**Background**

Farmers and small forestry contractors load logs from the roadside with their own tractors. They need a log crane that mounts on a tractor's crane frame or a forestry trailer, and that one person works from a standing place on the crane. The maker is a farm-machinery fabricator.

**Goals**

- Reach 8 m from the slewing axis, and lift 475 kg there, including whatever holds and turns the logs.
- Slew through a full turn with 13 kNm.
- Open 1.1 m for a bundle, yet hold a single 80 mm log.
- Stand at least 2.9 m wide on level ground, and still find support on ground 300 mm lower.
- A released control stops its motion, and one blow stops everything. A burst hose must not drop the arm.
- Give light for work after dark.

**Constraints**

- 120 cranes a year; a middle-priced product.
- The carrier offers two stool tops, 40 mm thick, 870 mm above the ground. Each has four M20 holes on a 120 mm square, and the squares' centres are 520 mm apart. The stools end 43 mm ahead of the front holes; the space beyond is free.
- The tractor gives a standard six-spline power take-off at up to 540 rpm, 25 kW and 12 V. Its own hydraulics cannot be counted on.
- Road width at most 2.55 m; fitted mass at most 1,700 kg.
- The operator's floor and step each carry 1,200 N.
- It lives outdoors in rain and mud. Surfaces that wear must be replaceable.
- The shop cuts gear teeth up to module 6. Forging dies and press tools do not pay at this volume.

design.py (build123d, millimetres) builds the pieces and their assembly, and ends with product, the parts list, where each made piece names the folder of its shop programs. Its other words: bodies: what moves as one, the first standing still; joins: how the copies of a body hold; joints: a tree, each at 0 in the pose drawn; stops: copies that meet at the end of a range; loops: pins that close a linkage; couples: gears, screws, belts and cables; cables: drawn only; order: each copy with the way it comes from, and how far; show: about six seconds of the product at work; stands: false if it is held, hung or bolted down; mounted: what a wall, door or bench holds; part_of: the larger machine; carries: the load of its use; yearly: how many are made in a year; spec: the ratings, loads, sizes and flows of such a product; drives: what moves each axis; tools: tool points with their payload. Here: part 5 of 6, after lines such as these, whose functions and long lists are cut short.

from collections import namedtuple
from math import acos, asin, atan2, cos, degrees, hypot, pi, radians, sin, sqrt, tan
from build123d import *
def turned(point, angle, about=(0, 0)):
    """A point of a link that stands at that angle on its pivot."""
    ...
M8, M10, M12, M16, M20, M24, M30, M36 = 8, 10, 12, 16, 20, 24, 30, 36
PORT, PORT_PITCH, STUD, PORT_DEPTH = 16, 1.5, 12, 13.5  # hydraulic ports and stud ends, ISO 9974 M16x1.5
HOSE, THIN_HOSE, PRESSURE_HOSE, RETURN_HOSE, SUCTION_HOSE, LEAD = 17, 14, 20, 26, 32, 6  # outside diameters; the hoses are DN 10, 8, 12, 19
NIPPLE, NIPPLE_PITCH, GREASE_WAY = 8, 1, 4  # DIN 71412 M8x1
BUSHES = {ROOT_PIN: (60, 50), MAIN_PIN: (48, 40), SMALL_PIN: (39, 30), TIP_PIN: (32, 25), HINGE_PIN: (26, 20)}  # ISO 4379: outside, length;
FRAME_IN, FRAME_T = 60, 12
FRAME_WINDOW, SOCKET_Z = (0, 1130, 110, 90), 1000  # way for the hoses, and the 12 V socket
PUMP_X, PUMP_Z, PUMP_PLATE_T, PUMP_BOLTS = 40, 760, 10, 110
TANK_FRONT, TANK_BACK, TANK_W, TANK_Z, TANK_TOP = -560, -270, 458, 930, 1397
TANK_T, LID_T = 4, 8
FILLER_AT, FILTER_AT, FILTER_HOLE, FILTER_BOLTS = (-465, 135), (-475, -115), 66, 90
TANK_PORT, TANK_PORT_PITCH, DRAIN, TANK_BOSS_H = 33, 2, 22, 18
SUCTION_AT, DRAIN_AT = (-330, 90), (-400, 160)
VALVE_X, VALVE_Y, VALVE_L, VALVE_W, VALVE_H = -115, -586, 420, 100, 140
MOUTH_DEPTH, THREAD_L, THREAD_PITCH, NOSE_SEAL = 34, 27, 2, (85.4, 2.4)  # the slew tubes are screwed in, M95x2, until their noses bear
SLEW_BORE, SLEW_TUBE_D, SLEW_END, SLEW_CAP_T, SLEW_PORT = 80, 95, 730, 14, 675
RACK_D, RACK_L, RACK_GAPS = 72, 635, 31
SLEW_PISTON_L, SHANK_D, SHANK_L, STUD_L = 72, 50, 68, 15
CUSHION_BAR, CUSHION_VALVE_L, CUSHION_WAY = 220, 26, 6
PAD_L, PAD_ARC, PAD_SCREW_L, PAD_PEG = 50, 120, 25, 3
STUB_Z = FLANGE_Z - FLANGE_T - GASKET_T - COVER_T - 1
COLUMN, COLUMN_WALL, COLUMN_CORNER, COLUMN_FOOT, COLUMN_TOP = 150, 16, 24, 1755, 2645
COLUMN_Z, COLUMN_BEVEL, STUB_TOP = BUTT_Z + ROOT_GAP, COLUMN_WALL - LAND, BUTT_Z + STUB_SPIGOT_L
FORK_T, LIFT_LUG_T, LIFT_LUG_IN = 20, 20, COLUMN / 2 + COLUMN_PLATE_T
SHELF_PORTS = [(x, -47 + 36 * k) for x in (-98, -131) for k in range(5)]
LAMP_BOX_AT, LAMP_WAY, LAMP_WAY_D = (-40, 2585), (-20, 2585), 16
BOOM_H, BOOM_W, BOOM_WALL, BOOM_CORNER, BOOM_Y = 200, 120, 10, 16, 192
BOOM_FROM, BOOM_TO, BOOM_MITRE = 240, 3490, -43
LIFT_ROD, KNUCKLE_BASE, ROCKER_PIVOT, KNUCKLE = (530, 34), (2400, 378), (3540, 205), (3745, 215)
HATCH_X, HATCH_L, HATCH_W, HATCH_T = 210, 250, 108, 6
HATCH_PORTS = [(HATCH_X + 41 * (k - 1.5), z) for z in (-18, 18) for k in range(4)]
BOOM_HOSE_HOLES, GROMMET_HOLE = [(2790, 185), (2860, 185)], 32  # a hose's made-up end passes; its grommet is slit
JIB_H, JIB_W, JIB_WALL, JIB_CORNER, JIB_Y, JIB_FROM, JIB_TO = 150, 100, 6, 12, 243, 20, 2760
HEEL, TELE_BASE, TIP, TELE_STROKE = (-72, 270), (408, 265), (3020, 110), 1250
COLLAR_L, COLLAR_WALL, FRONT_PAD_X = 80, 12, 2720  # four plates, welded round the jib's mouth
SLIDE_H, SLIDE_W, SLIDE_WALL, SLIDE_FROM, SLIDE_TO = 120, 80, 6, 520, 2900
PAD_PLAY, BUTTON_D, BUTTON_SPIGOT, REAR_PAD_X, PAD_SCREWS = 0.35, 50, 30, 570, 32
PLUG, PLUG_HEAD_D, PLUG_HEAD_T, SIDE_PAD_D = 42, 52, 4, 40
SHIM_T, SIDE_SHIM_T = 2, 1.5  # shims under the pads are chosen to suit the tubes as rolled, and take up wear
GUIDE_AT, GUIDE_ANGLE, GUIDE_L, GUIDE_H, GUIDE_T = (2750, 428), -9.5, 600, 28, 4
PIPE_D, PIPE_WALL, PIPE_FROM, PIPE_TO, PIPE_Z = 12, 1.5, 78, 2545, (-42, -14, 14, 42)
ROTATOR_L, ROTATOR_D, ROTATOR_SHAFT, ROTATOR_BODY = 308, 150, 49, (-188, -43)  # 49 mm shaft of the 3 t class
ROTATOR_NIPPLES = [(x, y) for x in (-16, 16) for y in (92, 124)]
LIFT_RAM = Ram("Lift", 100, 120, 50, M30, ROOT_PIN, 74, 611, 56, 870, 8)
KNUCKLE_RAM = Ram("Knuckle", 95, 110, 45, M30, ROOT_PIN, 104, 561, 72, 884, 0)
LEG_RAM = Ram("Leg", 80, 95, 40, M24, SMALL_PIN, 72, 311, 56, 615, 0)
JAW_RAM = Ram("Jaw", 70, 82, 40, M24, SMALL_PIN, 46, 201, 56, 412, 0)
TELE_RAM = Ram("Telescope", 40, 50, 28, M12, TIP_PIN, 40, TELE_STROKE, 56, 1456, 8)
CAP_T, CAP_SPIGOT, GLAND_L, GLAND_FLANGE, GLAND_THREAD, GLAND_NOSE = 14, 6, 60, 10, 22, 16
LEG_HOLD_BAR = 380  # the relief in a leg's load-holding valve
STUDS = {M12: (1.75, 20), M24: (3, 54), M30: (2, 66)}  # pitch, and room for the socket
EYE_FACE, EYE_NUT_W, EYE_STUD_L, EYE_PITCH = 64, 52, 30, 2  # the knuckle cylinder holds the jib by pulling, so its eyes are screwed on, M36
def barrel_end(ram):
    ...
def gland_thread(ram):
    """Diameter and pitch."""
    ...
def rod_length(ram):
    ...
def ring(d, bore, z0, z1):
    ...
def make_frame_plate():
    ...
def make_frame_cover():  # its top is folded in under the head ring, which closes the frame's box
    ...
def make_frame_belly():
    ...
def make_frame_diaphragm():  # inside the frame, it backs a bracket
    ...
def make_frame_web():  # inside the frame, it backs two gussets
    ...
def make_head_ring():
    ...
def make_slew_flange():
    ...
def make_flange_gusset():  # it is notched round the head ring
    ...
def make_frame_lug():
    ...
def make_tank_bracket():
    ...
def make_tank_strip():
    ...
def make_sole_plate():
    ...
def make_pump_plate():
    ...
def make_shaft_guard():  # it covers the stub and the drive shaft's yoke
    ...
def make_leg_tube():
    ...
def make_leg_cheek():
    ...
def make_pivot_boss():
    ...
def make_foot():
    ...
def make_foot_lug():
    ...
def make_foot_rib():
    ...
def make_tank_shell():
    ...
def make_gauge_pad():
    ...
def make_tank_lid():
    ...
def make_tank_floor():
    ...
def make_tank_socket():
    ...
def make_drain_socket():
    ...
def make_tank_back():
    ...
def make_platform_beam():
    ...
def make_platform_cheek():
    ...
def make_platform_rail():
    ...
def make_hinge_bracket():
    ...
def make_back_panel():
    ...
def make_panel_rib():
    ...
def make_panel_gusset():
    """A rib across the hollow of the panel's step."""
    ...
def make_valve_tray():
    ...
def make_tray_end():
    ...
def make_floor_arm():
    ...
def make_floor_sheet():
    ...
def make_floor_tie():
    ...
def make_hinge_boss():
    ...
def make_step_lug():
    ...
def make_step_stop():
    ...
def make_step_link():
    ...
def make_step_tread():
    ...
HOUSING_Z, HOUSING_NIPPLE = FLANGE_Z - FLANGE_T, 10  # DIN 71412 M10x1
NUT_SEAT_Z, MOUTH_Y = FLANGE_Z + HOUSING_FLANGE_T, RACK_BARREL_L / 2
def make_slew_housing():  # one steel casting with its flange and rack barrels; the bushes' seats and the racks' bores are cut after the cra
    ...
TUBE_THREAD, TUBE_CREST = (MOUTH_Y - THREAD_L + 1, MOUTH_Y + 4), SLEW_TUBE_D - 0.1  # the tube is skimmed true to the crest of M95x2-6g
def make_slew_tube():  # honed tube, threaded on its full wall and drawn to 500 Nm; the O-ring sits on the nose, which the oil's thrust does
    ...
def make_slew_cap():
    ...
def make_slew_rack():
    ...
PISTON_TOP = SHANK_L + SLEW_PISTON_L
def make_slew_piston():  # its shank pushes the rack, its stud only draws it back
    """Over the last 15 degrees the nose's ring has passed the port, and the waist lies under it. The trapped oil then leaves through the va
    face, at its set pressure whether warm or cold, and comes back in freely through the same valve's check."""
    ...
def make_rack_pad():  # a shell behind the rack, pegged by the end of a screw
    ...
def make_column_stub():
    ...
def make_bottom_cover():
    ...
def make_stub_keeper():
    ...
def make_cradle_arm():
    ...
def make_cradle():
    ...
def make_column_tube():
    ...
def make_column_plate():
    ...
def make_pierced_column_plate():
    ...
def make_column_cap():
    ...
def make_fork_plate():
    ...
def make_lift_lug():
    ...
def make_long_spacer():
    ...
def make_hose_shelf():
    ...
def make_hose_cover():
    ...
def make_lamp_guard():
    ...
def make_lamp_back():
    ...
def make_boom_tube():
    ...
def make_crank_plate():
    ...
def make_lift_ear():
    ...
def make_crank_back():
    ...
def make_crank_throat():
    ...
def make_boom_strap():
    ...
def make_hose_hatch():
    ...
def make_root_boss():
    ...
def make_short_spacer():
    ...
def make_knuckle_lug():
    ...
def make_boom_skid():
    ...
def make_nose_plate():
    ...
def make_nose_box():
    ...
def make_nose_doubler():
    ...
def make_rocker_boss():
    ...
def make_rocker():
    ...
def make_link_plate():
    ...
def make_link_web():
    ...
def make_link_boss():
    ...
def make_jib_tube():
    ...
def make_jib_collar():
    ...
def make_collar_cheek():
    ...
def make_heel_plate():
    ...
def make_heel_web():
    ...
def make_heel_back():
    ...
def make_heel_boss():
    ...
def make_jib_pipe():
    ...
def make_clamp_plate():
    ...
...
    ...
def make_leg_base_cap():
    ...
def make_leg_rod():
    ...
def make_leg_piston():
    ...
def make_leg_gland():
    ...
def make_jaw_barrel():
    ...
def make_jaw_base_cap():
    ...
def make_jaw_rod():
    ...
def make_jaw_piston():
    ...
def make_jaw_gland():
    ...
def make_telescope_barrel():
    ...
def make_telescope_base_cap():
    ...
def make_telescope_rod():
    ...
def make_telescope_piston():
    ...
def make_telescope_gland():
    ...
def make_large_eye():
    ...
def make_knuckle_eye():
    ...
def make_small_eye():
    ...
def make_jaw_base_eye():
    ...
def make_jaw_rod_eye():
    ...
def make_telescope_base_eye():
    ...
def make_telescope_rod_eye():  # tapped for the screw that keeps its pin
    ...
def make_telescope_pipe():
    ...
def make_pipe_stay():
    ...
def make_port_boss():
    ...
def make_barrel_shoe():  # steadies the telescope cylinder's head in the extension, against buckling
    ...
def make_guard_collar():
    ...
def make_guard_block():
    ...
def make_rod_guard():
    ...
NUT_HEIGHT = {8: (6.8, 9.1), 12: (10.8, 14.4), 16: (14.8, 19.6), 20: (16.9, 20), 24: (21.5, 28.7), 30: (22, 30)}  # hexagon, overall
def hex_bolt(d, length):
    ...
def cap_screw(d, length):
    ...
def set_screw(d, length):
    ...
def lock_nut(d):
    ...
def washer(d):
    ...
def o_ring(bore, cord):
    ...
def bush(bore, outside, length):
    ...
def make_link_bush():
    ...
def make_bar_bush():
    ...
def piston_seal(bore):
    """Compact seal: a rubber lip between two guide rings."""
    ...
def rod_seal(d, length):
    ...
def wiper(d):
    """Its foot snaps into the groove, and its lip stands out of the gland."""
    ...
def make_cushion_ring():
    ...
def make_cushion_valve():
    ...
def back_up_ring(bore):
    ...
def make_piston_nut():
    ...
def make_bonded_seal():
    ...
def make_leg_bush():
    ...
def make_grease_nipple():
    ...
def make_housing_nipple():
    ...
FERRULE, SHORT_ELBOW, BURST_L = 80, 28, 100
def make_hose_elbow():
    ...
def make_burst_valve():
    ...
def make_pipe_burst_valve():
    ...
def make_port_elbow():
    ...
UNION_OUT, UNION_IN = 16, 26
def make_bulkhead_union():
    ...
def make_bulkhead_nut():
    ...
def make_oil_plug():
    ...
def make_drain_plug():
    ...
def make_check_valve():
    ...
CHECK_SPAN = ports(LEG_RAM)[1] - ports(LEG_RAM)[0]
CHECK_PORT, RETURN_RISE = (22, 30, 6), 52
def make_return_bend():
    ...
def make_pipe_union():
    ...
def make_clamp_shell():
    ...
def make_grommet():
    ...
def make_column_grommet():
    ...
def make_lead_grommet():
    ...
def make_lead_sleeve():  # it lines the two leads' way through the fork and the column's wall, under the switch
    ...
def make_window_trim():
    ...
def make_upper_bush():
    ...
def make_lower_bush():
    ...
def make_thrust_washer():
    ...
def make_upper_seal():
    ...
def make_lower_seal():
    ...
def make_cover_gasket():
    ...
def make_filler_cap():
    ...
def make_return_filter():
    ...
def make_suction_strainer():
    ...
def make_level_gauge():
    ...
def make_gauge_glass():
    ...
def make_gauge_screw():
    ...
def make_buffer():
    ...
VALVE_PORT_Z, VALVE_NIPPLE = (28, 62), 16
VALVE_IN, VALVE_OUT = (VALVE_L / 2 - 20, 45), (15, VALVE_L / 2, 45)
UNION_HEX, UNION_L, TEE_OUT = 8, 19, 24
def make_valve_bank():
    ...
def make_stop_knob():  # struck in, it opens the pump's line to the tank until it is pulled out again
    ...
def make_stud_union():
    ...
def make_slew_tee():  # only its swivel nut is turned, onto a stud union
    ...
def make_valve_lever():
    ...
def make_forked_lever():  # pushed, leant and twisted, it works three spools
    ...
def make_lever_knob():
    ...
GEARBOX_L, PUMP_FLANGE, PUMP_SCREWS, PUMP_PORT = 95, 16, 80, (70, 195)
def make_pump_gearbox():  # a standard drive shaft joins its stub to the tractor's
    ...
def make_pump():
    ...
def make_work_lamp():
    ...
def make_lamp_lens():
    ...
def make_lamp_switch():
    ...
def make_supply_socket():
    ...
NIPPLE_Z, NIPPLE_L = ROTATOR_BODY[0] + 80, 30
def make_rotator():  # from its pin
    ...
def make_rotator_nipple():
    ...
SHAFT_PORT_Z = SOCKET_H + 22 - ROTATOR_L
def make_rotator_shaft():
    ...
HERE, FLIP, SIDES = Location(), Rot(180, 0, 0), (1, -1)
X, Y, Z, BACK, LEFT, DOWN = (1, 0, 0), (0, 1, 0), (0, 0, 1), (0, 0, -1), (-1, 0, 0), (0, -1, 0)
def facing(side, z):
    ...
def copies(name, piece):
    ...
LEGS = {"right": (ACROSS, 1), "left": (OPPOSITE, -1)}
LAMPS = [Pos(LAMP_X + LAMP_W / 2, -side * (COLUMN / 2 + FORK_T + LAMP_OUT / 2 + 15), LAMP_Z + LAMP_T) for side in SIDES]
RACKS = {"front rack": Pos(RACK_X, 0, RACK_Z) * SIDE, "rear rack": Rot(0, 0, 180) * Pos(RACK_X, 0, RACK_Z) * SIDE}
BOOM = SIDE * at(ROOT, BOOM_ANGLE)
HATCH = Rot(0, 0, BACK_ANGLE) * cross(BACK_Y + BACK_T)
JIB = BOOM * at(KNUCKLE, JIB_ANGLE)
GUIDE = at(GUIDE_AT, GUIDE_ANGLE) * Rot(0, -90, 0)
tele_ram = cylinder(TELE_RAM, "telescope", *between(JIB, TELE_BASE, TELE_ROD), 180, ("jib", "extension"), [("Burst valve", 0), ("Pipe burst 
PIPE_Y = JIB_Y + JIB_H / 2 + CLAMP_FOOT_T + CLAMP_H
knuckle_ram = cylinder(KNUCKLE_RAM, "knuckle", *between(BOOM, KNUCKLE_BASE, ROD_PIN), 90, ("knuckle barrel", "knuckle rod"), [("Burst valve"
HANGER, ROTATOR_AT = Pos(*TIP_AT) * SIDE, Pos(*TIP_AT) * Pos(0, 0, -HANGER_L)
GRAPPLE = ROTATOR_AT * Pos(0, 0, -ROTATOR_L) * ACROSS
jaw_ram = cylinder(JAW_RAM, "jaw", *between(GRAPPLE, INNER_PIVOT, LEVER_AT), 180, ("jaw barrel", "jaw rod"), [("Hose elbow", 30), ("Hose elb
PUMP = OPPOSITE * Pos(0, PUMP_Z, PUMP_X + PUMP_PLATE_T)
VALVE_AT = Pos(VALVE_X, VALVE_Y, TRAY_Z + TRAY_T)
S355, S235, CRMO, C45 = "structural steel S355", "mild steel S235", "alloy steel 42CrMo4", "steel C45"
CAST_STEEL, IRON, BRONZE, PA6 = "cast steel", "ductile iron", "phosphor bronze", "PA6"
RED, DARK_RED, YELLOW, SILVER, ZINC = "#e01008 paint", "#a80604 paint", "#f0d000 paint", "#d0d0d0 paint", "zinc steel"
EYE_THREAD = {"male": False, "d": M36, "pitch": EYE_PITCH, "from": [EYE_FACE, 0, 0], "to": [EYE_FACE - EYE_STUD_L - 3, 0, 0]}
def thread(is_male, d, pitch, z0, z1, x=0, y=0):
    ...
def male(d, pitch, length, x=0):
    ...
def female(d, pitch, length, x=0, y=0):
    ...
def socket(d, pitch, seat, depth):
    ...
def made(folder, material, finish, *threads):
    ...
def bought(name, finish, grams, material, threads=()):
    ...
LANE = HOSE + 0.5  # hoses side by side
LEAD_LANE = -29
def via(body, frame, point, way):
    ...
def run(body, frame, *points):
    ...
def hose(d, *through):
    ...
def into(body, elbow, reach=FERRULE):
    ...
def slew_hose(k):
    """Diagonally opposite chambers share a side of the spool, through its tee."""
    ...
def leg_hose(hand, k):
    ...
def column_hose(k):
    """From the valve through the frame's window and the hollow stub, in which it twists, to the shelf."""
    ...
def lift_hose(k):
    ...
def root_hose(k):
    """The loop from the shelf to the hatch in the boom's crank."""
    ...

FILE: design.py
def in_boom(k, to):
    """From the hatch along the inside of the boom, in waves that pay out as the jib folds."""
    (hx, hy), lane = HATCH_ORDER[k], BOOM_Y - 33 + 22 * (k // 2)
    waves = [((x, lane + 45 * SIDES[n % 2], -hy), X) for n, x in enumerate(range(700, 2400, 240))]
    return [via("boom", BOOM * HATCH, (hx, hy, HATCH_T - UNION_IN), BACK), *run("boom", BOOM, ((BOOM_FROM + 110, lane, -hy), X), *waves, ((to, lane, -hy), X))]


def knuckle_hose(k):
    (x, y), way = BOOM_HOSE_HOLES[k], (-1, 1)[k]
    return hose(HOSE, *in_boom(k, x - 200), *run("boom", BOOM, ((x - 60, y, -10), X), ((x, y, BOOM_W / 2 - BOOM_WALL - 3), Z), ((x, y, BOOM_W / 2 + 3), Z),
                ((x, y + 60, 115), Y), ((x + 15 * way, y + 130, 95), (0.3 * way, 1, -0.2))), into("knuckle barrel", knuckle_ram.ports[k], BURST_L))


def round_knuckle(k, z, layer):
    """The telescope's hoses lie in the inner layer, those for the tip in the outer."""
    off = (LANE + 2) * layer
    return [*in_boom(k, BOOM_TO - 500), *run("boom", BOOM, ((ROCKER_PIVOT[0] - 140, 251 + off, z), X), ((KNUCKLE[0] - 20, KNUCKLE[1] + 58 + off, z), X)),
            via("jib", JIB, (-30 - off, 120, z), (0.1, 1, 0))]


def telescope_hose(k):
    port = tele_ram.ports[k]
    end = via("jib", port, (0, 0, -UNION_OUT), Z) if k else into("jib", port, BURST_L)
    z = LANE / 2 * SIDES[k]
    return hose(HOSE, *round_knuckle(2 + k, z, 0), via("jib", JIB, (JIB_FROM + 40, JIB_Y - 38, z), X), end)


def jib_hose(k):
    return hose(HOSE, *round_knuckle(4 + k, LANE * (k - 1.5), 1), *run("jib", JIB, ((-22, PIPE_Y - 50, 0.8 * PIPE_Z[k]), (0.1, 1, 0)), ((JIB_FROM + 10, PIPE_Y + 1, PIPE_Z[k]), X),
                ((PIPE_FROM - UNION_OUT, PIPE_Y, PIPE_Z[k]), X)))


def tip_hose(k):
    """Its loop rolls along the jib as the extension runs out, and hangs slack to the rotator."""
    z, start, bed, (nx, ny) = LANE * (k - 1.5), PIPE_Y + RETURN_RISE, GUIDE_T + HOSE / 2 + 0.5, sorted(ROTATOR_NIPPLES, key=lambda n: (-n[1], -n[0]))[k]
    bow, far = PIPE_TO - TELE_STROKE / 2 - 30, turned((-GUIDE_L, bed), GUIDE_ANGLE, GUIDE_AT)[1] + 10
    return hose(HOSE, *run("jib", JIB, ((PIPE_TO - 20, start, PIPE_Z[k]), LEFT), ((bow, start, z), LEFT), ((bow - (far - start) / 2, (start + far) / 2, z), Y)),
                via("extension", JIB, (bow, far, z), X), *run("extension", JIB * GUIDE, ((z, bed, GUIDE_L), BACK), ((z, bed, 0), BACK)),
                via("extension", JIB, (SLIDE_TO - 20, 400, z - 20), (1, -0.5, -0.5)), *run("rotator", ROTATOR_AT, ((nx + 190, ny, 130), (-0.3, 0, 1)), ((nx + 90, ny, 225), LEFT), ((nx, ny, NIPPLE_Z + NIPPLE_L), BACK)))


def jaw_hose(k):
    side, height = SIDES[k], ROTATOR_L + SHAFT_PORT_Z
    return hose(THIN_HOSE, *run("grapple", GRAPPLE, ((50, height, -11 * side), X), ((215 - 90 * k, height - 5, -40 * side), X), ((290 - 95 * k, 5, -62 * side), DOWN)),
                into("jaw barrel", jaw_ram.ports[k]))


def lamp_lead(side):
    x, z, face = *LAMP_WAY, COLUMN / 2 + FORK_T
    start = [((x, -face - 42, z), DOWN)] if side > 0 else [((x, -face, z + 3.2), Y), ((x, face + 8, z), Y)]
    return hose(LEAD, *run("column", HERE, *start), via("column", LAMPS[side < 0], (-22, 0, 65), X))


SHELF_ORDER, HATCH_ORDER = sorted(SHELF_PORTS, key=lambda p: (p[1], -p[0])), sorted(HATCH_PORTS)
FILTER_IN = (FILTER_AT[0] + 56, FILTER_AT[1], TANK_TOP + 27)

# Supply rails
#   Oil, 200 bar: 30 l/min and 10 kW with the PTO at its working 350 rpm, 47 l/min and 16 kW at 540, which gearbox, valve and filter bear. Tank, strainer,
#   suction hose, pump, pressure hose, valve bank with its relief, return hose, filter, tank. The stop knob dumps the pump's flow, which cuts every drive.
#   Each spool centres by its spring, which stops and holds its axis. From the outer end, on the boom lever: slew (two tees, four chambers), lift and knuckle
#   (burst valves); on the single levers: right leg and left leg (load-holding valves); on the grapple lever: telescope (burst valves), rotator, and jaws (through
#   the rotator's shaft). There are no sensors and no boards.
#   12 V, 3 A from the tractor: socket, two-core lead 1.5 mm2, switch with 5 A fuse, a two-core lead to each 18 W lamp.
CABLES = [
    hose(SUCTION_HOSE, *run("base", HERE, ((SUCTION_AT[0] + 45, SUCTION_AT[1], TANK_Z - TANK_BOSS_H - 32), X), ((-70, 135, 805), (1, 0.35, -0.3)), ((130, 190, PUMP_Z), X)),
         via("base", PUMP, (PUMP_PORT[0], 0, PUMP_PORT[1]), LEFT)),
    hose(PRESSURE_HOSE, via("base", PUMP, (0, *PUMP_PORT), Y), via("base", HERE, (150, -300, 1080), (-0.3, -0.7, 0.6)),
         via("base", VALVE_AT, (VALVE_W / 2 + VALVE_NIPPLE, *VALVE_IN), LEFT)),
    hose(RETURN_HOSE, via("base", VALVE_AT * Pos(*VALVE_OUT), (0, VALVE_NIPPLE, 0), Y), *run("base", HERE, ((-118, -262, 1300), (-0.1, 0.55, 0.85)),
         ((-245, FILTER_IN[1] - 10, FILTER_IN[2]), (-1, 0.3, 0.1)), (FILTER_IN, LEFT))),
    *[slew_hose(k) for k in range(4)],
    *[leg_hose(hand, 6 + 2 * n + k) for n, hand in enumerate(LEGS) for k in range(2)],
    *[column_hose(k) for k in range(10)],
    *[root_hose(k) for k in range(8)],
    *[route(k) for route in (lift_hose, knuckle_hose, telescope_hose, jaw_hose) for k in range(2)],
    *[route(k) for route in (jib_hose, tip_hose) for k in range(4)],
    hose(LEAD, *run("base", HERE, ((FRAME_IN - 4, 0, SOCKET_Z), LEFT), ((LEAD_LANE, 0, SOCKET_Z + 120), Z), ((LEAD_LANE, 0, STUB_Z - 60), Z)),
         *run("column", HERE, ((LEAD_LANE, 0, STUB_TOP), Z), ((LAMP_WAY[0], -20, LAMP_WAY[1] - 60), Z), ((LAMP_WAY[0], -COLUMN / 2 + 15, LAMP_WAY[1] - 3.2), DOWN),
              ((LAMP_WAY[0], -COLUMN / 2 - FORK_T, LAMP_WAY[1] - 3.2), DOWN))),
    *[lamp_lead(side) for side in SIDES],
]

if __name__ == "__main__":
    assembly = Compound(children=[
        *copies("Frame plate", make_frame_plate()),  # Frame plate
        *copies("Frame cover", make_frame_cover()),  # Frame cover
        *copies("Frame belly", make_frame_belly()),  # Frame belly
        *copies("Frame diaphragm", make_frame_diaphragm()),  # Frame diaphragm
        *copies("Frame web", make_frame_web()),  # Frame web
        *copies("Head ring", make_head_ring()),  # Head ring
        *copies("Slew flange", make_slew_flange()),  # Slew flange
        *copies("Flange gusset", make_flange_gusset()),  # Flange gusset
        *copies("Frame lug", make_frame_lug()),  # Frame lug
        *copies("Tank bracket", make_tank_bracket()),  # Tank bracket
        *copies("Tank strip", make_tank_strip()),  # Tank strip
        *copies("Sole plate", make_sole_plate()),  # Sole plate
        *copies("Pump plate", make_pump_plate()),  # Pump plate
        *copies("Shaft guard", make_shaft_guard()),  # Shaft guard
        *copies("Leg tube", make_leg_tube()),  # Leg tube
        *copies("Leg cheek", make_leg_cheek()),  # Leg cheek
        *copies("Pivot boss", make_pivot_boss()),  # Pivot boss
        *copies("Foot", make_foot()),  # Foot
        *copies("Foot lug", make_foot_lug()),  # Foot lug
        *copies("Foot rib", make_foot_rib()),  # Foot rib
        *copies("Tank shell", make_tank_shell()),  # Tank shell
        *copies("Gauge pad", make_gauge_pad()),  # Gauge pad
        *copies("Tank lid", make_tank_lid()),  # Tank lid
        *copies("Tank floor", make_tank_floor()),  # Tank floor
        *copies("Tank socket", make_tank_socket()),  # Tank socket
        *copies("Drain socket", make_drain_socket()),  # Drain socket
        *copies("Tank back", make_tank_back()),  # Tank back
        *copies("Platform beam", make_platform_beam()),  # Platform beam
        *copies("Platform cheek", make_platform_cheek()),  # Platform cheek
        *copies("Platform rail", make_platform_rail()),  # Platform rail
        *copies("Hinge bracket", make_hinge_bracket()),  # Hinge bracket
        *copies("Back panel", make_back_panel()),  # Back panel
        *copies("Panel rib", make_panel_rib()),  # Panel rib
        *copies("Panel gusset", make_panel_gusset()),  # Panel gusset
        *copies("Valve tray", make_valve_tray()),  # Valve tray
        *copies("Tray end", make_tray_end()),  # Tray end
        *copies("Floor arm", make_floor_arm()),  # Floor arm
        *copies("Floor sheet", make_floor_sheet()),  # Floor sheet
        *copies("Floor tie", make_floor_tie()),  # Floor tie
        *copies("Hinge boss", make_hinge_boss()),  # Hinge boss
        *copies("Step lug", make_step_lug()),  # Step lug
        *copies("Step stop", make_step_stop()),  # Step stop
        *copies("Step link", make_step_link()),  # Step link
        *copies("Step tread", make_step_tread()),  # Step tread
        *copies("Slew housing", make_slew_housing()),  # Slew housing
        *copies("Slew tube", make_slew_tube()),  # Slew tube
        *copies("Slew cap", make_slew_cap()),  # Slew cap
        *copies("Slew rack", make_slew_rack()),  # Slew rack
        *copies("Slew piston", make_slew_piston()),  # Slew piston
        *copies("Rack pad", make_rack_pad()),  # Rack pad
        *copies("Column stub", make_column_stub()),  # Column stub
        *copies("Bottom cover", make_bottom_cover()),  # Bottom cover
        *copies("Stub keeper", make_stub_keeper()),  # Stub keeper
        *copies("Cradle arm", make_cradle_arm()),  # Cradle arm
        *copies("Cradle", make_cradle()),  # Cradle
        *copies("Column tube", make_column_tube()),  # Column tube
        *copies("Column plate", make_column_plate()),  # Column plate
        *copies("Pierced column plate", make_pierced_column_plate()),  # Pierced column plate
        *copies("Column cap", make_column_cap()),  # Column cap
        *copies("Fork plate", make_fork_plate()),  # Fork plate
        *copies("Lift lug", make_lift_lug()),  # Lift lug
        *copies("Long spacer", make_long_spacer()),  # Long spacer
        *copies("Hose shelf", make_hose_shelf()),  # Hose shelf
        *copies("Hose cover", make_hose_cover()),  # Hose cover
        *copies("Lamp guard", make_lamp_guard()),  # Lamp guard
        *copies("Lamp back", make_lamp_back()),  # Lamp back
        *copies("Boom tube", make_boom_tube()),  # Boom tube
        *copies("Crank plate", make_crank_plate()),  # Crank plate
        *copies("Lift ear", make_lift_ear()),  # Lift ear
        *copies("Crank back", make_crank_back()),  # Crank back
        *copies("Crank throat", make_crank_throat()),  # Crank throat
        *copies("Hose hatch", make_hose_hatch()),  # Hose hatch
        *copies("Root boss", make_root_boss()),  # Root boss
        *copies("Short spacer", make_short_spacer()),  # Short spacer
        *copies("Knuckle lug", make_knuckle_lug()),  # Knuckle lug
        *copies("Boom skid", make_boom_skid()),  # Boom skid
        *copies("Boom strap", make_boom_strap()),  # Boom strap
        *copies("Nose plate", make_nose_plate()),  # Nose plate
        *copies("Nose box", make_nose_box()),  # Nose box
        *copies("Nose doubler", make_nose_doubler()),  # Nose doubler
        *copies("Rocker boss", make_rocker_boss()),  # Rocker boss
        *copies("Rocker", make_rocker()),  # Rocker
        *copies("Link plate", make_link_plate()),  # Link plate
        *copies("Link web", make_link_web()),  # Link web
        *copies("Link boss", make_link_boss()),  # Link boss
        *copies("Jib tube", make_jib_tube()),  # Jib tube
        *copies("Jib collar", make_jib_collar()),  # Jib collar
        *copies("Collar cheek", make_collar_cheek()),  # Collar cheek
        *copies("Heel plate", make_heel_plate()),  # Heel plate
        *copies("Heel web", make_heel_web()),  # Heel web
        *copies("Heel back", make_heel_back()),  # Heel back
        *copies("Heel boss", make_heel_boss()),  # Heel boss
        *copies("Jib pipe", make_jib_pipe()),  # Jib pipe
        *copies("Clamp plate", make_clamp_plate()),  # Clamp plate
        *copies("Clamp foot", make_clamp_foot()),  # Clamp foot
        *copies("Front pad", make_front_pad()),  # Front pad
        *copies("Pad shim", make_pad_shim()),  # Pad shim
        *copies("Side plug", make_side_plug()),  # Side plug
        *copies("Side pad", make_side_pad()),  # Side pad
        *copies("Rear pad", make_rear_pad()),  # Rear pad
        *copies("Rear side pad", make_rear_side_pad()),  # Rear side pad
        *copies("Extension tube", make_extension_tube()),  # Extension tube
        *copies("Extension cap", make_extension_cap()),  # Extension cap
        *copies("Tip plate", make_tip_plate()),  # Tip plate
        *copies("Tip web", make_tip_web()),  # Tip web
        *copies("Hose guide", make_hose_guide()),  # Hose guide
        *copies("Keeper tube", make_keeper_tube()),  # Keeper tube
        *copies("Hanger boss", make_hanger_boss()),  # Hanger boss
        *copies("Hanger ear", make_hanger_ear()),  # Hanger ear
        *copies("Grapple head", make_grapple_head()),  # Grapple head
        *copies("Head belly", make_head_belly()),  # Head belly
        *copies("Head socket", make_head_socket()),  # Head socket
        *copies("Outer jaw plate", make_outer_jaw_plate()),  # Outer jaw plate
        *copies("Inner jaw plate", make_inner_jaw_plate()),  # Inner jaw plate
        *copies("Outer jaw hub", make_outer_jaw_hub()),  # Outer jaw hub
        *copies("Inner jaw hub", make_inner_jaw_hub()),  # Inner jaw hub
        *copies("Lever boss", make_lever_boss()),  # Lever boss
        *copies("Head boss", make_lever_boss()),  # Head boss
        *copies("Jaw tube", make_jaw_tube()),  # Jaw tube
        *copies("Jaw tie", make_jaw_tie()),  # Jaw tie
        *copies("Outer blade", make_outer_blade()),  # Outer blade
        *copies("Inner blade", make_inner_blade()),  # Inner blade
        *copies("Guide bar", make_guide_bar()),  # Guide bar
        *copies("Guide bar boss", make_guide_bar_boss()),  # Guide bar boss
        *copies("Crank boss", make_crank_boss()),  # Crank boss
        *copies("Rocker keeper", make_rocker_keeper()),  # Rocker keeper
        *copies("Flag 50", make_flag_50()),  # Flag 50
        *copies("Flag 40", make_flag_40()),  # Flag 40
        *copies("Flag 35", make_flag_35()),  # Flag 35
        *copies("Flag 25", make_flag_25()),  # Flag 25
        *copies("Root pin", make_root_pin()),  # Root pin
        *copies("Lift base pin", make_lift_base_pin()),  # Lift base pin
        *copies("Lift rod pin", make_lift_rod_pin()),  # Lift rod pin
        *copies("Knuckle base pin", make_knuckle_base_pin()),  # Knuckle base pin
        *copies("Knuckle rod pin", make_knuckle_rod_pin()),  # Knuckle rod pin
        *copies("Rocker pin", make_rocker_pin()),  # Rocker pin
        *copies("Heel pin", make_heel_pin()),  # Heel pin
        *copies("Main pin", make_main_pin()),  # Main pin
        *copies("Leg ram pin", make_leg_ram_pin()),  # Leg ram pin
        *copies("Tip pin", make_tip_pin()),  # Tip pin
        *copies("Jaw shaft", make_jaw_shaft()),  # Jaw shaft
        *copies("Telescope pin", make_telescope_pin()),  # Telescope pin
        *copies("Hanger pin", make_hanger_pin()),  # Hanger pin
        *copies("Socket pin", make_socket_pin()),  # Socket pin
        *copies("Guide pin", make_guide_pin()),  # Guide pin
        *copies("Hinge pin", make_hinge_pin()),  # Hinge pin
        *copies("Lever shaft", make_lever_shaft()),  # Lever shaft
        *copies("Extension pin", make_extension_pin()),  # Extension pin
        *copies("End washer", make_end_washer()),  # End washer
        *copies("Lift barrel", make_lift_barrel()),  # Lift barrel
        *copies("Lift base cap", make_lift_base_cap()),  # Lift base cap
        *copies("Lift rod", make_lift_rod()),  # Lift rod
        *copies("Lift piston", make_lift_piston()),  # Lift piston
        *copies("Lift gland", make_lift_gland()),  # Lift gland
        *copies("Knuckle barrel", make_knuckle_barrel()),  # Knuckle barrel
        *copies("Knuckle base cap", make_knuckle_base_cap()),  # Knuckle base cap
        *copies("Knuckle rod", make_knuckle_rod()),  # Knuckle rod
        *copies("Knuckle piston", make_knuckle_piston()),  # Knuckle piston
        *copies("Knuckle gland", make_knuckle_gland()),  # Knuckle gland
        *copies("Leg barrel", make_leg_barrel()),  # Leg barrel
        *copies("Leg base cap", make_leg_base_cap()),  # Leg base cap
        *copies("Leg rod", make_leg_rod()),  # Leg rod
        *copies("Leg piston", make_leg_piston()),  # Leg piston
        *copies("Leg gland", make_leg_gland()),  # Leg gland
        *copies("Jaw barrel", make_jaw_barrel()),  # Jaw barrel
        *copies("Jaw base cap", make_jaw_base_cap()),  # Jaw base cap
        *copies("Jaw rod", make_jaw_rod()),  # Jaw rod
        *copies("Jaw piston", make_jaw_piston()),  # Jaw piston
        *copies("Jaw gland", make_jaw_gland()),  # Jaw gland
        *copies("Telescope barrel", make_telescope_barrel()),  # Telescope barrel
        *copies("Telescope base cap", make_telescope_base_cap()),  # Telescope base cap
        *copies("Telescope rod", make_telescope_rod()),  # Telescope rod
        *copies("Telescope piston", make_telescope_piston()),  # Telescope piston
        *copies("Telescope gland", make_telescope_gland()),  # Telescope gland
        *copies("Large base eye", make_large_eye()),  # Large base eye
        *copies("Large rod eye", make_large_eye()),  # Large rod eye
        *copies("Knuckle base eye", make_knuckle_eye()),  # Knuckle base eye
        *copies("Knuckle rod eye", make_knuckle_eye()),  # Knuckle rod eye
        *copies("Small base eye", make_small_eye()),  # Small base eye
        *copies("Small rod eye", make_small_eye()),  # Small rod eye
        *copies("Jaw base eye", make_jaw_base_eye()),  # Jaw base eye
        *copies("Jaw rod eye", make_jaw_rod_eye()),  # Jaw rod eye
        *copies("Telescope base eye", make_telescope_base_eye()),  # Telescope base eye
        *copies("Telescope rod eye", make_telescope_rod_eye()),  # Telescope rod eye
        *copies("Telescope pipe", make_telescope_pipe()),  # Telescope pipe
        *copies("Pipe stay", make_pipe_stay()),  # Pipe stay
        *copies("Port boss", make_port_boss()),  # Port boss
        *copies("Slew port boss", make_port_boss()),  # Slew port boss
        *copies("Barrel shoe", make_barrel_shoe()),  # Barrel shoe
        *copies("Guard collar", make_guard_collar()),  # Guard collar
        *copies("Guard block", make_guard_block()),  # Guard block
        *copies("Rod guard", make_rod_guard()),  # Rod guard
        *copies("Piston nut", make_piston_nut()),  # Piston nut
        *copies("Bonded seal", make_bonded_seal()),  # Bonded seal
        *copies("Leg bush", make_leg_bush()),  # Leg bush
        *copies("Link bush", make_link_bush()),  # Link bush
        *copies("Bar bush", make_bar_bush()),  # Bar bush
        *copies("Grease nipple", make_grease_nipple()),  # Grease nipple
        *copies("Housing nipple", make_housing_nipple()),  # Housing nipple
        *copies("Hose elbow", make_hose_elbow()),  # Hose elbow
        *copies("Burst valve", make_burst_valve()),  # Burst valve
        *copies("Pipe burst valve", make_pipe_burst_valve()),  # Pipe burst valve
        *copies("Port elbow", make_port_elbow()),  # Port elbow
        *copies("Slew tee", make_slew_tee()),  # Slew tee
        *copies("Stud union", make_stud_union()),  # Stud union
        *copies("Bulkhead union", make_bulkhead_union()),  # Bulkhead union
        *copies("Bulkhead nut", make_bulkhead_nut()),  # Bulkhead nut
        *copies("Oil plug", make_oil_plug()),  # Oil plug
        *copies("Drain plug", make_drain_plug()),  # Drain plug
        *copies("Check valve", make_check_valve()),  # Check valve
        *copies("Cushion valve", make_cushion_valve()),  # Cushion valve
        *copies("Cushion ring", make_cushion_ring()),  # Cushion ring
        *copies("Return bend", make_return_bend()),  # Return bend
        *copies("Pipe union", make_pipe_union()),  # Pipe union
        *copies("Clamp shell", make_clamp_shell()),  # Clamp shell
        *copies("Grommet", make_grommet()),  # Grommet
        *copies("Column grommet", make_column_grommet()),  # Column grommet
        *copies("Lead grommet", make_lead_grommet()),  # Lead grommet
        *copies("Lead sleeve", make_lead_sleeve()),  # Lead sleeve
        *copies("Window trim", make_window_trim()),  # Window trim
        *copies("Upper bush", make_upper_bush()),  # Upper bush
        *copies("Lower bush", make_lower_bush()),  # Lower bush
        *copies("Thrust washer", make_thrust_washer()),  # Thrust washer
        *copies("Upper seal", make_upper_seal()),  # Upper seal
        *copies("Lower seal", make_lower_seal()),  # Lower seal
        *copies("Cover gasket", make_cover_gasket()),  # Cover gasket
        *copies("Filler cap", make_filler_cap()),  # Filler cap
        *copies("Return filter", make_return_filter()),  # Return filter
        *copies("Suction strainer", make_suction_strainer()),  # Suction strainer
        *copies("Level gauge", make_level_gauge()),  # Level gauge
        *copies("Gauge glass", make_gauge_glass()),  # Gauge glass
        *copies("Gauge screw", make_gauge_screw()),  # Gauge screw
        *copies("Buffer", make_buffer()),  # Buffer
        *copies("Valve bank", make_valve_bank()),  # Valve bank
        *copies("Valve lever", make_valve_lever()),  # Valve lever
        *copies("Forked lever", make_forked_lever()),  # Forked lever
        *copies("Stop knob", make_stop_knob()),  # Stop knob
        *copies("Lever knob", make_lever_knob()),  # Lever knob
        *copies("Pump gearbox", make_pump_gearbox()),  # Pump gearbox
        *copies("Pump", make_pump()),  # Pump
        *copies("Work lamp", make_work_lamp()),  # Work lamp
        *copies("Lamp lens", make_lamp_lens()),  # Lamp lens
        *copies("Lamp switch", make_lamp_switch()),  # Lamp switch
        *copies("Supply socket", make_supply_socket()),  # Supply socket
        *copies("Rotator", make_rotator()),  # Rotator
        *copies("Rotator nipple", make_rotator_nipple()),  # Rotator nipple
        *copies("Rotator shaft", make_rotator_shaft()),  # Rotator shaft
        *copies("Back-up ring 100", back_up_ring(100)),  # Back-up ring 100
        *copies("Back-up ring 40", back_up_ring(40)),  # Back-up ring 40
        *copies("Back-up ring 70", back_up_ring(70)),  # Back-up ring 70
        *copies("Back-up ring 80", back_up_ring(80)),  # Back-up ring 80
        *copies("Back-up ring 95", back_up_ring(95)),  # Back-up ring 95
        *copies("Bolt M10x16", hex_bolt(M10, 16)),  # Bolt M10x16
        *copies("Bolt M10x20", hex_bolt(M10, 20)),  # Bolt M10x20
        *copies("Bolt M12x16", hex_bolt(M12, 16)),  # Bolt M12x16
        *copies("Bolt M12x25", hex_bolt(M12, 25)),  # Bolt M12x25
        *copies("Bolt M12x30", hex_bolt(M12, 30)),  # Bolt M12x30
        *copies("Bolt M20x100", hex_bolt(M20, 100)),  # Bolt M20x100
        *copies("Bolt M8x16", hex_bolt(M8, 16)),  # Bolt M8x16
        *copies("Bolt M8x20", hex_bolt(M8, 20)),  # Bolt M8x20
        *copies("Bolt M8x25", hex_bolt(M8, 25)),  # Bolt M8x25
        *copies("Bolt M8x30", hex_bolt(M8, 30)),  # Bolt M8x30
        *copies("Bolt M8x110", hex_bolt(M8, 110)),  # Bolt M8x110
        *copies("Bush 20", bush(20, *BUSHES[20])),  # Bush 20
        *copies("Bush 25", bush(25, *BUSHES[25])),  # Bush 25
        *copies("Bush 35", bush(35, *BUSHES[35])),  # Bush 35
        *copies("Bush 40", bush(40, *BUSHES[40])),  # Bush 40
        *copies("Bush 50", bush(50, *BUSHES[50])),  # Bush 50
        *copies("Lock nut M12", lock_nut(M12)),  # Lock nut M12
        *copies("Lock nut M16", lock_nut(M16)),  # Lock nut M16
        *copies("Lock nut M20", lock_nut(M20)),  # Lock nut M20
        *copies("Lock nut M24", lock_nut(M24)),  # Lock nut M24
        *copies("Lock nut M8", lock_nut(M8)),  # Lock nut M8
        *copies("O-ring 23x3", o_ring(23, 3)),  # O-ring 23x3
        *copies("O-ring 29x3", o_ring(29, 3)),  # O-ring 29x3
        *copies("O-ring 35x3", o_ring(35, 3)),  # O-ring 35x3
        *copies("O-ring 65x3", o_ring(65, 3)),  # O-ring 65x3
        *copies("O-ring 75x3", o_ring(75, 3)),  # O-ring 75x3
        *copies("O-ring 85x3", o_ring(85, 3)),  # O-ring 85x3
        *copies("O-ring 90x3", o_ring(90, 3)),  # O-ring 90x3
        *copies("O-ring 95x3", o_ring(95, 3)),  # O-ring 95x3
        *copies("Piston seal 100", piston_seal(100)),  # Piston seal 100
        *copies("Piston seal 40", piston_seal(40)),  # Piston seal 40
        *copies("Piston seal 70", piston_seal(70)),  # Piston seal 70
        *copies("Piston seal 80", piston_seal(80)),  # Piston seal 80
        *copies("Piston seal 95", piston_seal(95)),  # Piston seal 95

        *copies("Rod seal 28", rod_seal(28, 8)),  # Rod seal 28
        *copies("Rod seal 40", rod_seal(40, 8)),  # Rod seal 40
        *copies("Rod seal 45", rod_seal(45, 8)),  # Rod seal 45
        *copies("Rod seal 50", rod_seal(50, 8)),  # Rod seal 50
        *copies("Screw M10x30", cap_screw(M10, 30)),  # Screw M10x30
        *copies("Screw M12x45", cap_screw(M12, 45)),  # Screw M12x45
        *copies("Screw M20x90", cap_screw(M20, 90)),  # Screw M20x90
        *copies("Screw M8x16", cap_screw(M8, 16)),  # Screw M8x16
        *copies("Screw M8x20", cap_screw(M8, 20)),  # Screw M8x20
        *copies("Screw M8x25", cap_screw(M8, 25)),  # Screw M8x25
        *copies("Screw M8x35", cap_screw(M8, 35)),  # Screw M8x35
        *copies("Set screw M12x25", set_screw(M12, PAD_SCREW_L)),  # Set screw M12x25
        *copies("Set screw M8x10", set_screw(M8, 10)),  # Set screw M8x10
        *copies("Set screw M8x12", set_screw(M8, 12)),  # Set screw M8x12
        *copies("Shim ring 30x1.5", ring(42, BUTTON_SPIGOT, 0, SIDE_SHIM_T)),  # Shim ring 30x1.5
        *copies("Shim ring 30x2", ring(42, BUTTON_SPIGOT, 0, SHIM_T)),  # Shim ring 30x2
        *copies("Shim ring 42x1.5", ring(PLUG_HEAD_D, PLUG, 0, SIDE_SHIM_T)),  # Shim ring 42x1.5
        *copies("Washer M10", washer(M10)),  # Washer M10
        *copies("Washer M12", washer(M12)),  # Washer M12
        *copies("Washer M16", washer(M16)),  # Washer M16
        *copies("Washer M20", washer(M20)),  # Washer M20
        *copies("Washer M24", washer(M24)),  # Washer M24
        *copies("Washer M8", washer(M8)),  # Washer M8
        *copies("Wiper 28", wiper(28)),  # Wiper 28
        *copies("Wiper 40", wiper(40)),  # Wiper 40
        *copies("Wiper 45", wiper(45)),  # Wiper 45
        *copies("Wiper 50", wiper(50)),  # Wiper 50
    ])

product = {
    "name": "Forestry log crane, 8 m",
    "yearly": 120,
    "pieces": {
        "Frame plate": made("frame_plate", S355, RED),
        "Frame cover": made("frame_cover", S355, RED),
        "Frame belly": made("frame_belly", S355, RED),
        "Frame diaphragm": made("frame_diaphragm", S355, RED),
        "Frame web": made("frame_web", S355, RED),
        "Head ring": made("head_ring", S355, RED),
        "Slew flange": made("slew_flange", S355, RED),
        "Flange gusset": made("flange_gusset", S355, RED),
        "Frame lug": made("frame_lug", S355, RED),
        "Tank bracket": made("tank_bracket", S355, RED),
        "Tank strip": made("tank_strip", S355, RED),
        "Sole plate": made("sole_plate", S355, RED),
        "Pump plate": made("pump_plate", S355, RED),
        "Shaft guard": made("shaft_guard", S235, RED),
        "Leg tube": made("leg_tube", S355, RED),
        "Leg cheek": made("leg_cheek", S355, RED),
        "Pivot boss": made("pivot_boss", S355, RED),
        "Foot": made("foot", S355, RED),
        "Foot lug": made("foot_lug", S355, RED),
        "Foot rib": made("foot_rib", S355, RED),
        "Tank shell": made("tank_shell", S235, RED),
        "Gauge pad": made("gauge_pad", S235, RED),
        "Tank lid": made("tank_lid", S235, RED),
        "Tank floor": made("tank_floor", S235, RED),
        "Tank socket": made("tank_socket", S235, RED),
        "Drain socket": made("drain_socket", S235, RED),
        "Tank back": made("tank_back", S235, RED),
        "Platform beam": made("platform_beam", S355, RED),
        "Platform cheek": made("platform_cheek", S355, RED),
        "Platform rail": made("platform_rail", S355, RED),
        "Hinge bracket": made("hinge_bracket", S355, RED),
        "Back panel": made("back_panel", S235, RED),
        "Panel rib": made("panel_rib", S235, RED),
        "Panel gusset": made("panel_gusset", S235, RED),
        "Valve tray": made("valve_tray", S235, RED),
        "Tray end": made("tray_end", S355, RED),
        "Floor arm": made("floor_arm", S355, RED),
        "Floor sheet": made("floor_sheet", S355, DARK_RED),
        "Floor tie": made("floor_tie", S235, RED),
        "Hinge boss": made("hinge_boss", S355, RED),
        "Step lug": made("step_lug", S355, RED),
        "Step stop": made("step_stop", S355, RED),
        "Step link": made("step_link", S355, YELLOW),
        "Step tread": made("step_tread", S355, RED),
        "Slew housing": made("slew_housing", CAST_STEEL, RED, *[socket(SLEW_TUBE_D, THREAD_PITCH, line * facing(side, MOUTH_Y), THREAD_L) for line in RACKS.values() for side in SIDES]),
        "Slew tube": made("slew_tube", S355, RED, thread(True, SLEW_TUBE_D, THREAD_PITCH, *TUBE_THREAD)),
        "Slew cap": made("slew_cap", S355, RED),
        "Slew rack": made("slew_rack", CRMO, "steel", *[thread(False, M12, 1.75, way * RACK_L / 2, way * (RACK_L / 2 - STUD_L - 3)) for way in SIDES]),
        "Slew piston": made("slew_piston", IRON, "cast iron", thread(True, M12, 1.75, -3, -STUD_L), socket(M20, PORT_PITCH, Pos(0, 0, PISTON_TOP), CUSHION_VALVE_L + 1)),
        "Rack pad": made("rack_pad", BRONZE, "bronze"),
        "Column stub": made("column_stub", CRMO, RED),
        "Bottom cover": made("bottom_cover", S355, RED),
        "Stub keeper": made("stub_keeper", S355, ZINC),
        "Cradle arm": made("cradle_arm", S355, RED),
        "Cradle": made("cradle", S355, RED),
        "Column tube": made("column_tube", S355, RED),
        "Column plate": made("column_plate", S355, RED),
        "Pierced column plate": made("pierced_column_plate", S355, RED),
        "Column cap": made("column_cap", S355, RED),
        "Fork plate": made("fork_plate", S355, RED),
        "Lift lug": made("lift_lug", S355, RED),
        "Long spacer": made("long_spacer", S355, RED),
        "Hose shelf": made("hose_shelf", S355, RED),
        "Hose cover": made("hose_cover", S235, RED),
        "Lamp guard": made("lamp_guard", S235, RED),
        "Lamp back": made("lamp_back", S235, RED),
        "Boom tube": made("boom_tube", S355, RED),
        "Crank plate": made("crank_plate", S355, RED),
        "Lift ear": made("lift_ear", S355, RED),
        "Crank back": made("crank_back", S355, RED),
        "Crank throat": made("crank_throat", S355, RED),
        "Hose hatch": made("hose_hatch", S355, RED),
        "Root boss": made("root_boss", S355, RED),
        "Short spacer": made("short_spacer", S355, RED),
        "Knuckle lug": made("knuckle_lug", S355, RED),
        "Boom skid": made("boom_skid", S355, RED),
        "Boom strap": made("boom_strap", S355, RED),
        "Nose plate": made("nose_plate", S355, RED),
        "Nose box": made("nose_box", S355, RED),
        "Nose doubler": made("nose_doubler", S355, RED),
        "Rocker boss": made("rocker_boss", S355, RED),
        "Rocker": made("rocker", S355, RED),
        "Link plate": made("link_plate", S355, RED),
        "Link web": made("link_web", S355, RED),
        "Link boss": made("link_boss", S355, RED),
        "Jib tube": made("jib_tube", S355, RED),
        "Jib collar": made("jib_collar", S355, RED),
        "Collar cheek": made("collar_cheek", S355, RED, female(PLUG, PORT_PITCH, COLLAR_WALL)),
        "Heel plate": made("heel_plate", S355, RED),
        "Heel web": made("heel_web", S355, RED),
        "Heel back": made("heel_back", S355, RED),
        "Heel boss": made("heel_boss", S355, RED),
        "Jib pipe": made("jib_pipe", S235, SILVER),
        "Clamp plate": made("clamp_plate", S355, RED),
        "Clamp foot": made("clamp_foot", S355, RED),
        "Front pad": made("front_pad", PA6, "natural plastic"),
        "Pad shim": made("pad_shim", S235, ZINC),
        "Side plug": made("side_plug", S355, RED, thread(True, PLUG, PORT_PITCH, 0, PLUG_SEAT - 3)),
        "Side pad": made("side_pad", PA6, "natural plastic"),
        "Rear pad": made("rear_pad", PA6, "natural plastic"),
        "Rear side pad": made("rear_side_pad", PA6, "natural plastic"),
        "Extension tube": made("extension_tube", S355, RED),
        "Extension cap": made("extension_cap", S355, RED),
        "Tip plate": made("tip_plate", S355, RED),
        "Tip web": made("tip_web", S355, RED),
        "Hose guide": made("hose_guide", S235, RED),
        "Keeper tube": made("keeper_tube", S235, ZINC),
        "Hanger boss": made("hanger_boss", S355, "black paint"),
        "Hanger ear": made("hanger_ear", S355, YELLOW),
        "Grapple head": made("grapple_head", S355, YELLOW),
        "Head belly": made("head_belly", S355, YELLOW),
        "Head socket": made("head_socket", S355, YELLOW),
        "Outer jaw plate": made("outer_jaw_plate", S355, YELLOW),
        "Inner jaw plate": made("inner_jaw_plate", S355, YELLOW),
        "Outer jaw hub": made("outer_jaw_hub", S355, YELLOW),
        "Inner jaw hub": made("inner_jaw_hub", S355, YELLOW),
        "Lever boss": made("lever_boss", S355, YELLOW),
        "Head boss": made("lever_boss", S355, YELLOW),
        "Jaw tube": made("jaw_tube", S355, YELLOW),
        "Jaw tie": made("jaw_tie", S355, YELLOW),
        "Outer blade": made("outer_blade", S355, YELLOW),
        "Inner blade": made("inner_blade", S355, YELLOW),
        "Guide bar": made("guide_bar", S355, ZINC),
        "Guide bar boss": made("guide_bar_boss", S355, ZINC),
        "Crank boss": made("crank_boss", S355, ZINC),
        "Rocker keeper": made("rocker_keeper", S355, ZINC),
        "Flag 50": made("flag_50", S355, ZINC),
        "Flag 40": made("flag_40", S355, ZINC),
        "Flag 35": made("flag_35", S355, ZINC),
        "Flag 25": made("flag_25", S355, ZINC),
        "Root pin": made("root_pin", CRMO, ZINC),
        "Lift base pin": made("lift_base_pin", CRMO, ZINC),
        "Lift rod pin": made("lift_rod_pin", CRMO, ZINC),
        "Knuckle base pin": made("knuckle_base_pin", CRMO, ZINC),
        "Knuckle rod pin": made("knuckle_rod_pin", CRMO, ZINC),
        "Rocker pin": made("rocker_pin", CRMO, ZINC),
        "Heel pin": made("heel_pin", CRMO, ZINC),
        "Main pin": made("main_pin", CRMO, ZINC),
        "Leg ram pin": made("leg_ram_pin", CRMO, ZINC),
        "Tip pin": made("tip_pin", CRMO, ZINC),
        "Jaw shaft": made("jaw_shaft", CRMO, ZINC),
        "Telescope pin": made("telescope_pin", CRMO, ZINC),
        "Hanger pin": made("hanger_pin", CRMO, ZINC),
        "Socket pin": made("socket_pin", CRMO, ZINC),
        "Guide pin": made("guide_pin", CRMO, YELLOW),
        "Hinge pin": made("hinge_pin", CRMO, ZINC),
        "Lever shaft": made("lever_shaft", CRMO, ZINC),
        "Extension pin": made("extension_pin", CRMO, ZINC),
        "End washer": made("end_washer", S355, ZINC),
        "Lift barrel": made("lift_barrel", S355, YELLOW, thread(False, *gland_thread(LIFT_RAM), barrel_end(LIFT_RAM), barrel_end(LIFT_RAM) + LIFT_RAM.collar - GLAND_THREAD)),
        "Lift base cap": made("lift_base_cap", S355, YELLOW),
        "Lift rod": made("lift_rod", C45, "chrome"),
        "Lift piston": made("lift_piston", IRON, "cast iron"),
        "Lift gland": made("lift_gland", IRON, YELLOW, thread(True, *gland_thread(LIFT_RAM), -4, -GLAND_THREAD)),
        "Knuckle barrel": made("knuckle_barrel", S355, YELLOW, thread(False, *gland_thread(KNUCKLE_RAM), barrel_end(KNUCKLE_RAM), barrel_end(KNUCKLE_RAM) + KNUCKLE_RAM.collar - GLAND_THREAD)),
        "Knuckle base cap": made("knuckle_base_cap", S355, YELLOW, thread(True, M36, EYE_PITCH, EYE_FACE - 5, EYE_FACE - EYE_STUD_L)),
        "Knuckle rod": made("knuckle_rod", C45, "chrome", thread(True, M36, EYE_PITCH, rod_length(KNUCKLE_RAM) + 5, rod_length(KNUCKLE_RAM) + EYE_STUD_L)),
        "Knuckle piston": made("knuckle_piston", IRON, "cast iron"),
        "Knuckle gland": made("knuckle_gland", IRON, YELLOW, thread(True, *gland_thread(KNUCKLE_RAM), -4, -GLAND_THREAD)),
        "Leg barrel": made("leg_barrel", S355, YELLOW, thread(False, *gland_thread(LEG_RAM), barrel_end(LEG_RAM), barrel_end(LEG_RAM) + LEG_RAM.collar - GLAND_THREAD)),
        "Leg base cap": made("leg_base_cap", S355, YELLOW),
        "Leg rod": made("leg_rod", C45, "chrome"),
        "Leg piston": made("leg_piston", IRON, "cast iron"),
        "Leg gland": made("leg_gland", IRON, YELLOW, thread(True, *gland_thread(LEG_RAM), -4, -GLAND_THREAD)),
        "Jaw barrel": made("jaw_barrel", S355, YELLOW, thread(False, *gland_thread(JAW_RAM), barrel_end(JAW_RAM), barrel_end(JAW_RAM) + JAW_RAM.collar - GLAND_THREAD)),
        "Jaw base cap": made("jaw_base_cap", S355, YELLOW),
        "Jaw rod": made("jaw_rod", C45, "chrome"),
        "Jaw piston": made("jaw_piston", IRON, "cast iron"),
        "Jaw gland": made("jaw_gland", IRON, YELLOW, thread(True, *gland_thread(JAW_RAM), -4, -GLAND_THREAD)),
        "Telescope barrel": made("telescope_barrel", S355, YELLOW, thread(False, *gland_thread(TELE_RAM), barrel_end(TELE_RAM), barrel_end(TELE_RAM) + TELE_RAM.collar - GLAND_THREAD)),
        "Telescope base cap": made("telescope_base_cap", S355, YELLOW),
        "Telescope rod": made("telescope_rod", C45, "chrome"),
        "Telescope piston": made("telescope_piston", IRON, "cast iron"),
        "Telescope gland": made("telescope_gland", IRON, YELLOW, thread(True, *gland_thread(TELE_RAM), -4, -GLAND_THREAD)),
        "Large base eye": made("large_eye", S355, YELLOW),
        "Large rod eye": made("large_eye", S355, SILVER),
        "Knuckle base eye": made("knuckle_eye", S355, YELLOW, EYE_THREAD),
        "Knuckle rod eye": made("knuckle_eye", S355, SILVER, EYE_THREAD),
        "Small base eye": made("small_eye", S355, YELLOW),
        "Small rod eye": made("small_eye", S355, SILVER),
        "Jaw base eye": made("jaw_base_eye", S355, YELLOW),
        "Jaw rod eye": made("jaw_rod_eye", S355, YELLOW),
        "Telescope base eye": made("telescope_base_eye", S355, YELLOW),
        "Telescope rod eye": made("telescope_rod_eye", S355, SILVER),
        "Telescope pipe": made("telescope_pipe", S235, ZINC),
        "Pipe stay": made("pipe_stay", S355, YELLOW),
        "Port boss": made("port_boss", S355, YELLOW),
        "Slew port boss": made("port_boss", S355, RED),
        "Barrel shoe": made("barrel_shoe", BRONZE, "bronze"),
        "Guard collar": made("guard_collar", S355, YELLOW),
        "Guard block": made("guard_block", S355, SILVER),
        "Rod guard": made("rod_guard", S355, YELLOW),
        "Piston nut": bought("DIN 985 lock nut M30x2, class 10", ZINC, 230, "steel", [female(M30, STUDS[M30][0], NUT_HEIGHT[M30][0])]),
        "Bonded seal": bought("bonded seal 12.7 x 18 x 1.5, steel and NBR", ZINC, 2, "steel"),
        "Leg bush": bought("ISO 4379 bronze bush 35 x 39 x 50", "bronze", 102, "bronze"),
        "Link bush": bought("ISO 4379 bronze bush 50 x 60 x 50 with grease hole", "bronze", 380, "bronze"),
        "Bar bush": bought("ISO 4379 bronze bush 35 x 39 x 30 with grease hole", "bronze", 61, "bronze"),
        "Grease nipple": bought("DIN 71412 A grease nipple M8x1", ZINC, 5, "steel", [male(NIPPLE, NIPPLE_PITCH, 5.5)]),
        "Housing nipple": bought("DIN 71412 A grease nipple M10x1", ZINC, 7, "steel", [male(HOUSING_NIPPLE, NIPPLE_PITCH, 5.5)]),
        "Hose elbow": bought("swivel elbow M16x1.5 with crimped hose end, 350 bar", ZINC, 170, "steel", [male(PORT, PORT_PITCH, STUD)]),
        "Burst valve": bought("hose-burst valve in a swivel elbow M16x1.5, 350 bar", ZINC, 220, "steel", [male(PORT, PORT_PITCH, STUD)]),
        "Pipe burst valve": bought("hose-burst valve in an adjustable elbow M16x1.5 to 12L, 350 bar", ZINC, 160, "steel", [male(PORT, PORT_PITCH, STUD)]),
        "Port elbow": bought("adjustable elbow M16x1.5, 350 bar", ZINC, 90, "steel", [male(PORT, PORT_PITCH, STUD)]),
        "Slew tee": bought("run tee 10L with swivel nut M16x1.5, 350 bar", ZINC, 110, "steel", [thread(False, PORT, PORT_PITCH, UNION_HEX + 1 - TEE_OUT, UNION_L - TEE_OUT)]),
        "Stud union": bought("straight stud union M16x1.5 to 10L, 350 bar", ZINC, 40, "steel", [male(PORT, PORT_PITCH, STUD), thread(True, PORT, PORT_PITCH, UNION_HEX, UNION_L)]),
        "Bulkhead union": bought("bulkhead union M16x1.5, 350 bar", ZINC, 60, "steel", [male(PORT, PORT_PITCH, UNION_IN)]),
        "Bulkhead nut": bought("lock nut for a bulkhead union M16x1.5", ZINC, 10, "steel", [female(PORT, PORT_PITCH, 6)]),
        "Oil plug": bought("magnetic oil plug M16x1.5 with seal", ZINC, 35, "steel", [male(PORT, PORT_PITCH, STUD)]),
        "Drain plug": bought("drain plug M22x1.5 with seal", ZINC, 70, "steel", [male(DRAIN, PORT_PITCH, 14)]),
        "Check valve": bought(f"double pilot-operated load-holding valve with banjo pipes, 450 bar, with built-in reliefs set to {LEG_HOLD_BAR} bar", "#e4e4b4 paint", 1100, "steel", [male(PORT, PORT_PITCH, STUD, x=way * CHECK_SPAN / 2) for way in (1, -1)]),
        "Cushion valve": bought(f"screw-in shock and suction valve M20x1.5, 30 l/min: relief {CUSHION_BAR} bar whatever the back pressure, 0.8 mm bleed, free return", "steel", 50, "steel", [male(M20, PORT_PITCH, CUSHION_VALVE_L)]),
        "Cushion ring": bought("step-cut piston ring 80 x 69 x 4.2 on an NBR energiser, which may run over ports", "black rubber", 7, "rubber NBR"),
        "Return bend": bought("180 degree pipe fitting 12L with cutting ring and hose end", ZINC, 150, "steel"),
        "Pipe union": bought("straight union 12L with cutting ring and hose end", ZINC, 60, "steel"),
        "Clamp shell": bought("half of a four-way pipe clamp for 12 mm pipe, PP", "red plastic", 18, "PP"),
        "Grommet": bought("slit rubber grommet 18 x 32 x 10, EPDM", "black rubber", 10, "rubber EPDM"),
        "Column grommet": bought("rubber grommet 64 x 70 x 16, EPDM", "black rubber", 18, "rubber EPDM"),
        "Lead grommet": bought("push-in rubber grommet 7 x 16 x 12, EPDM", "black rubber", 3, "rubber EPDM"),
        "Lead sleeve": bought("rubber sleeve grommet 13 x 16 x 36, EPDM", "black rubber", 4, "rubber EPDM"),
        "Window trim": bought("rubber edge trim for 12 mm plate, EPDM", "black rubber", 30, "rubber EPDM"),
        "Upper bush": bought("ISO 3547 wrapped bronze bush 180 x 185 x 80 with grease hole", "bronze", 1010, "bronze"),
        "Lower bush": bought("ISO 3547 wrapped bronze bush 120 x 125 x 80", "bronze", 680, "bronze"),
        "Thrust washer": bought("bronze thrust washer 127 x 160 x 5", "bronze", 330, "bronze"),
        "Upper seal": bought("DIN 3760 shaft seal 180 x 200 x 12 NBR", "black rubber", 90, "rubber NBR"),
        "Lower seal": bought("DIN 3760 shaft seal 120 x 140 x 12 NBR", "black rubber", 60, "rubber NBR"),
        "Cover gasket": bought("flat gasket 142 x 190 x 1 NBR", "black rubber", 16, "rubber NBR"),
        "Filler cap": bought("filler breather with strainer M33x2", "#e4e8e2 plastic", 120, "PA6", [male(TANK_PORT, TANK_PORT_PITCH, LID_T + TANK_BOSS_H)]),
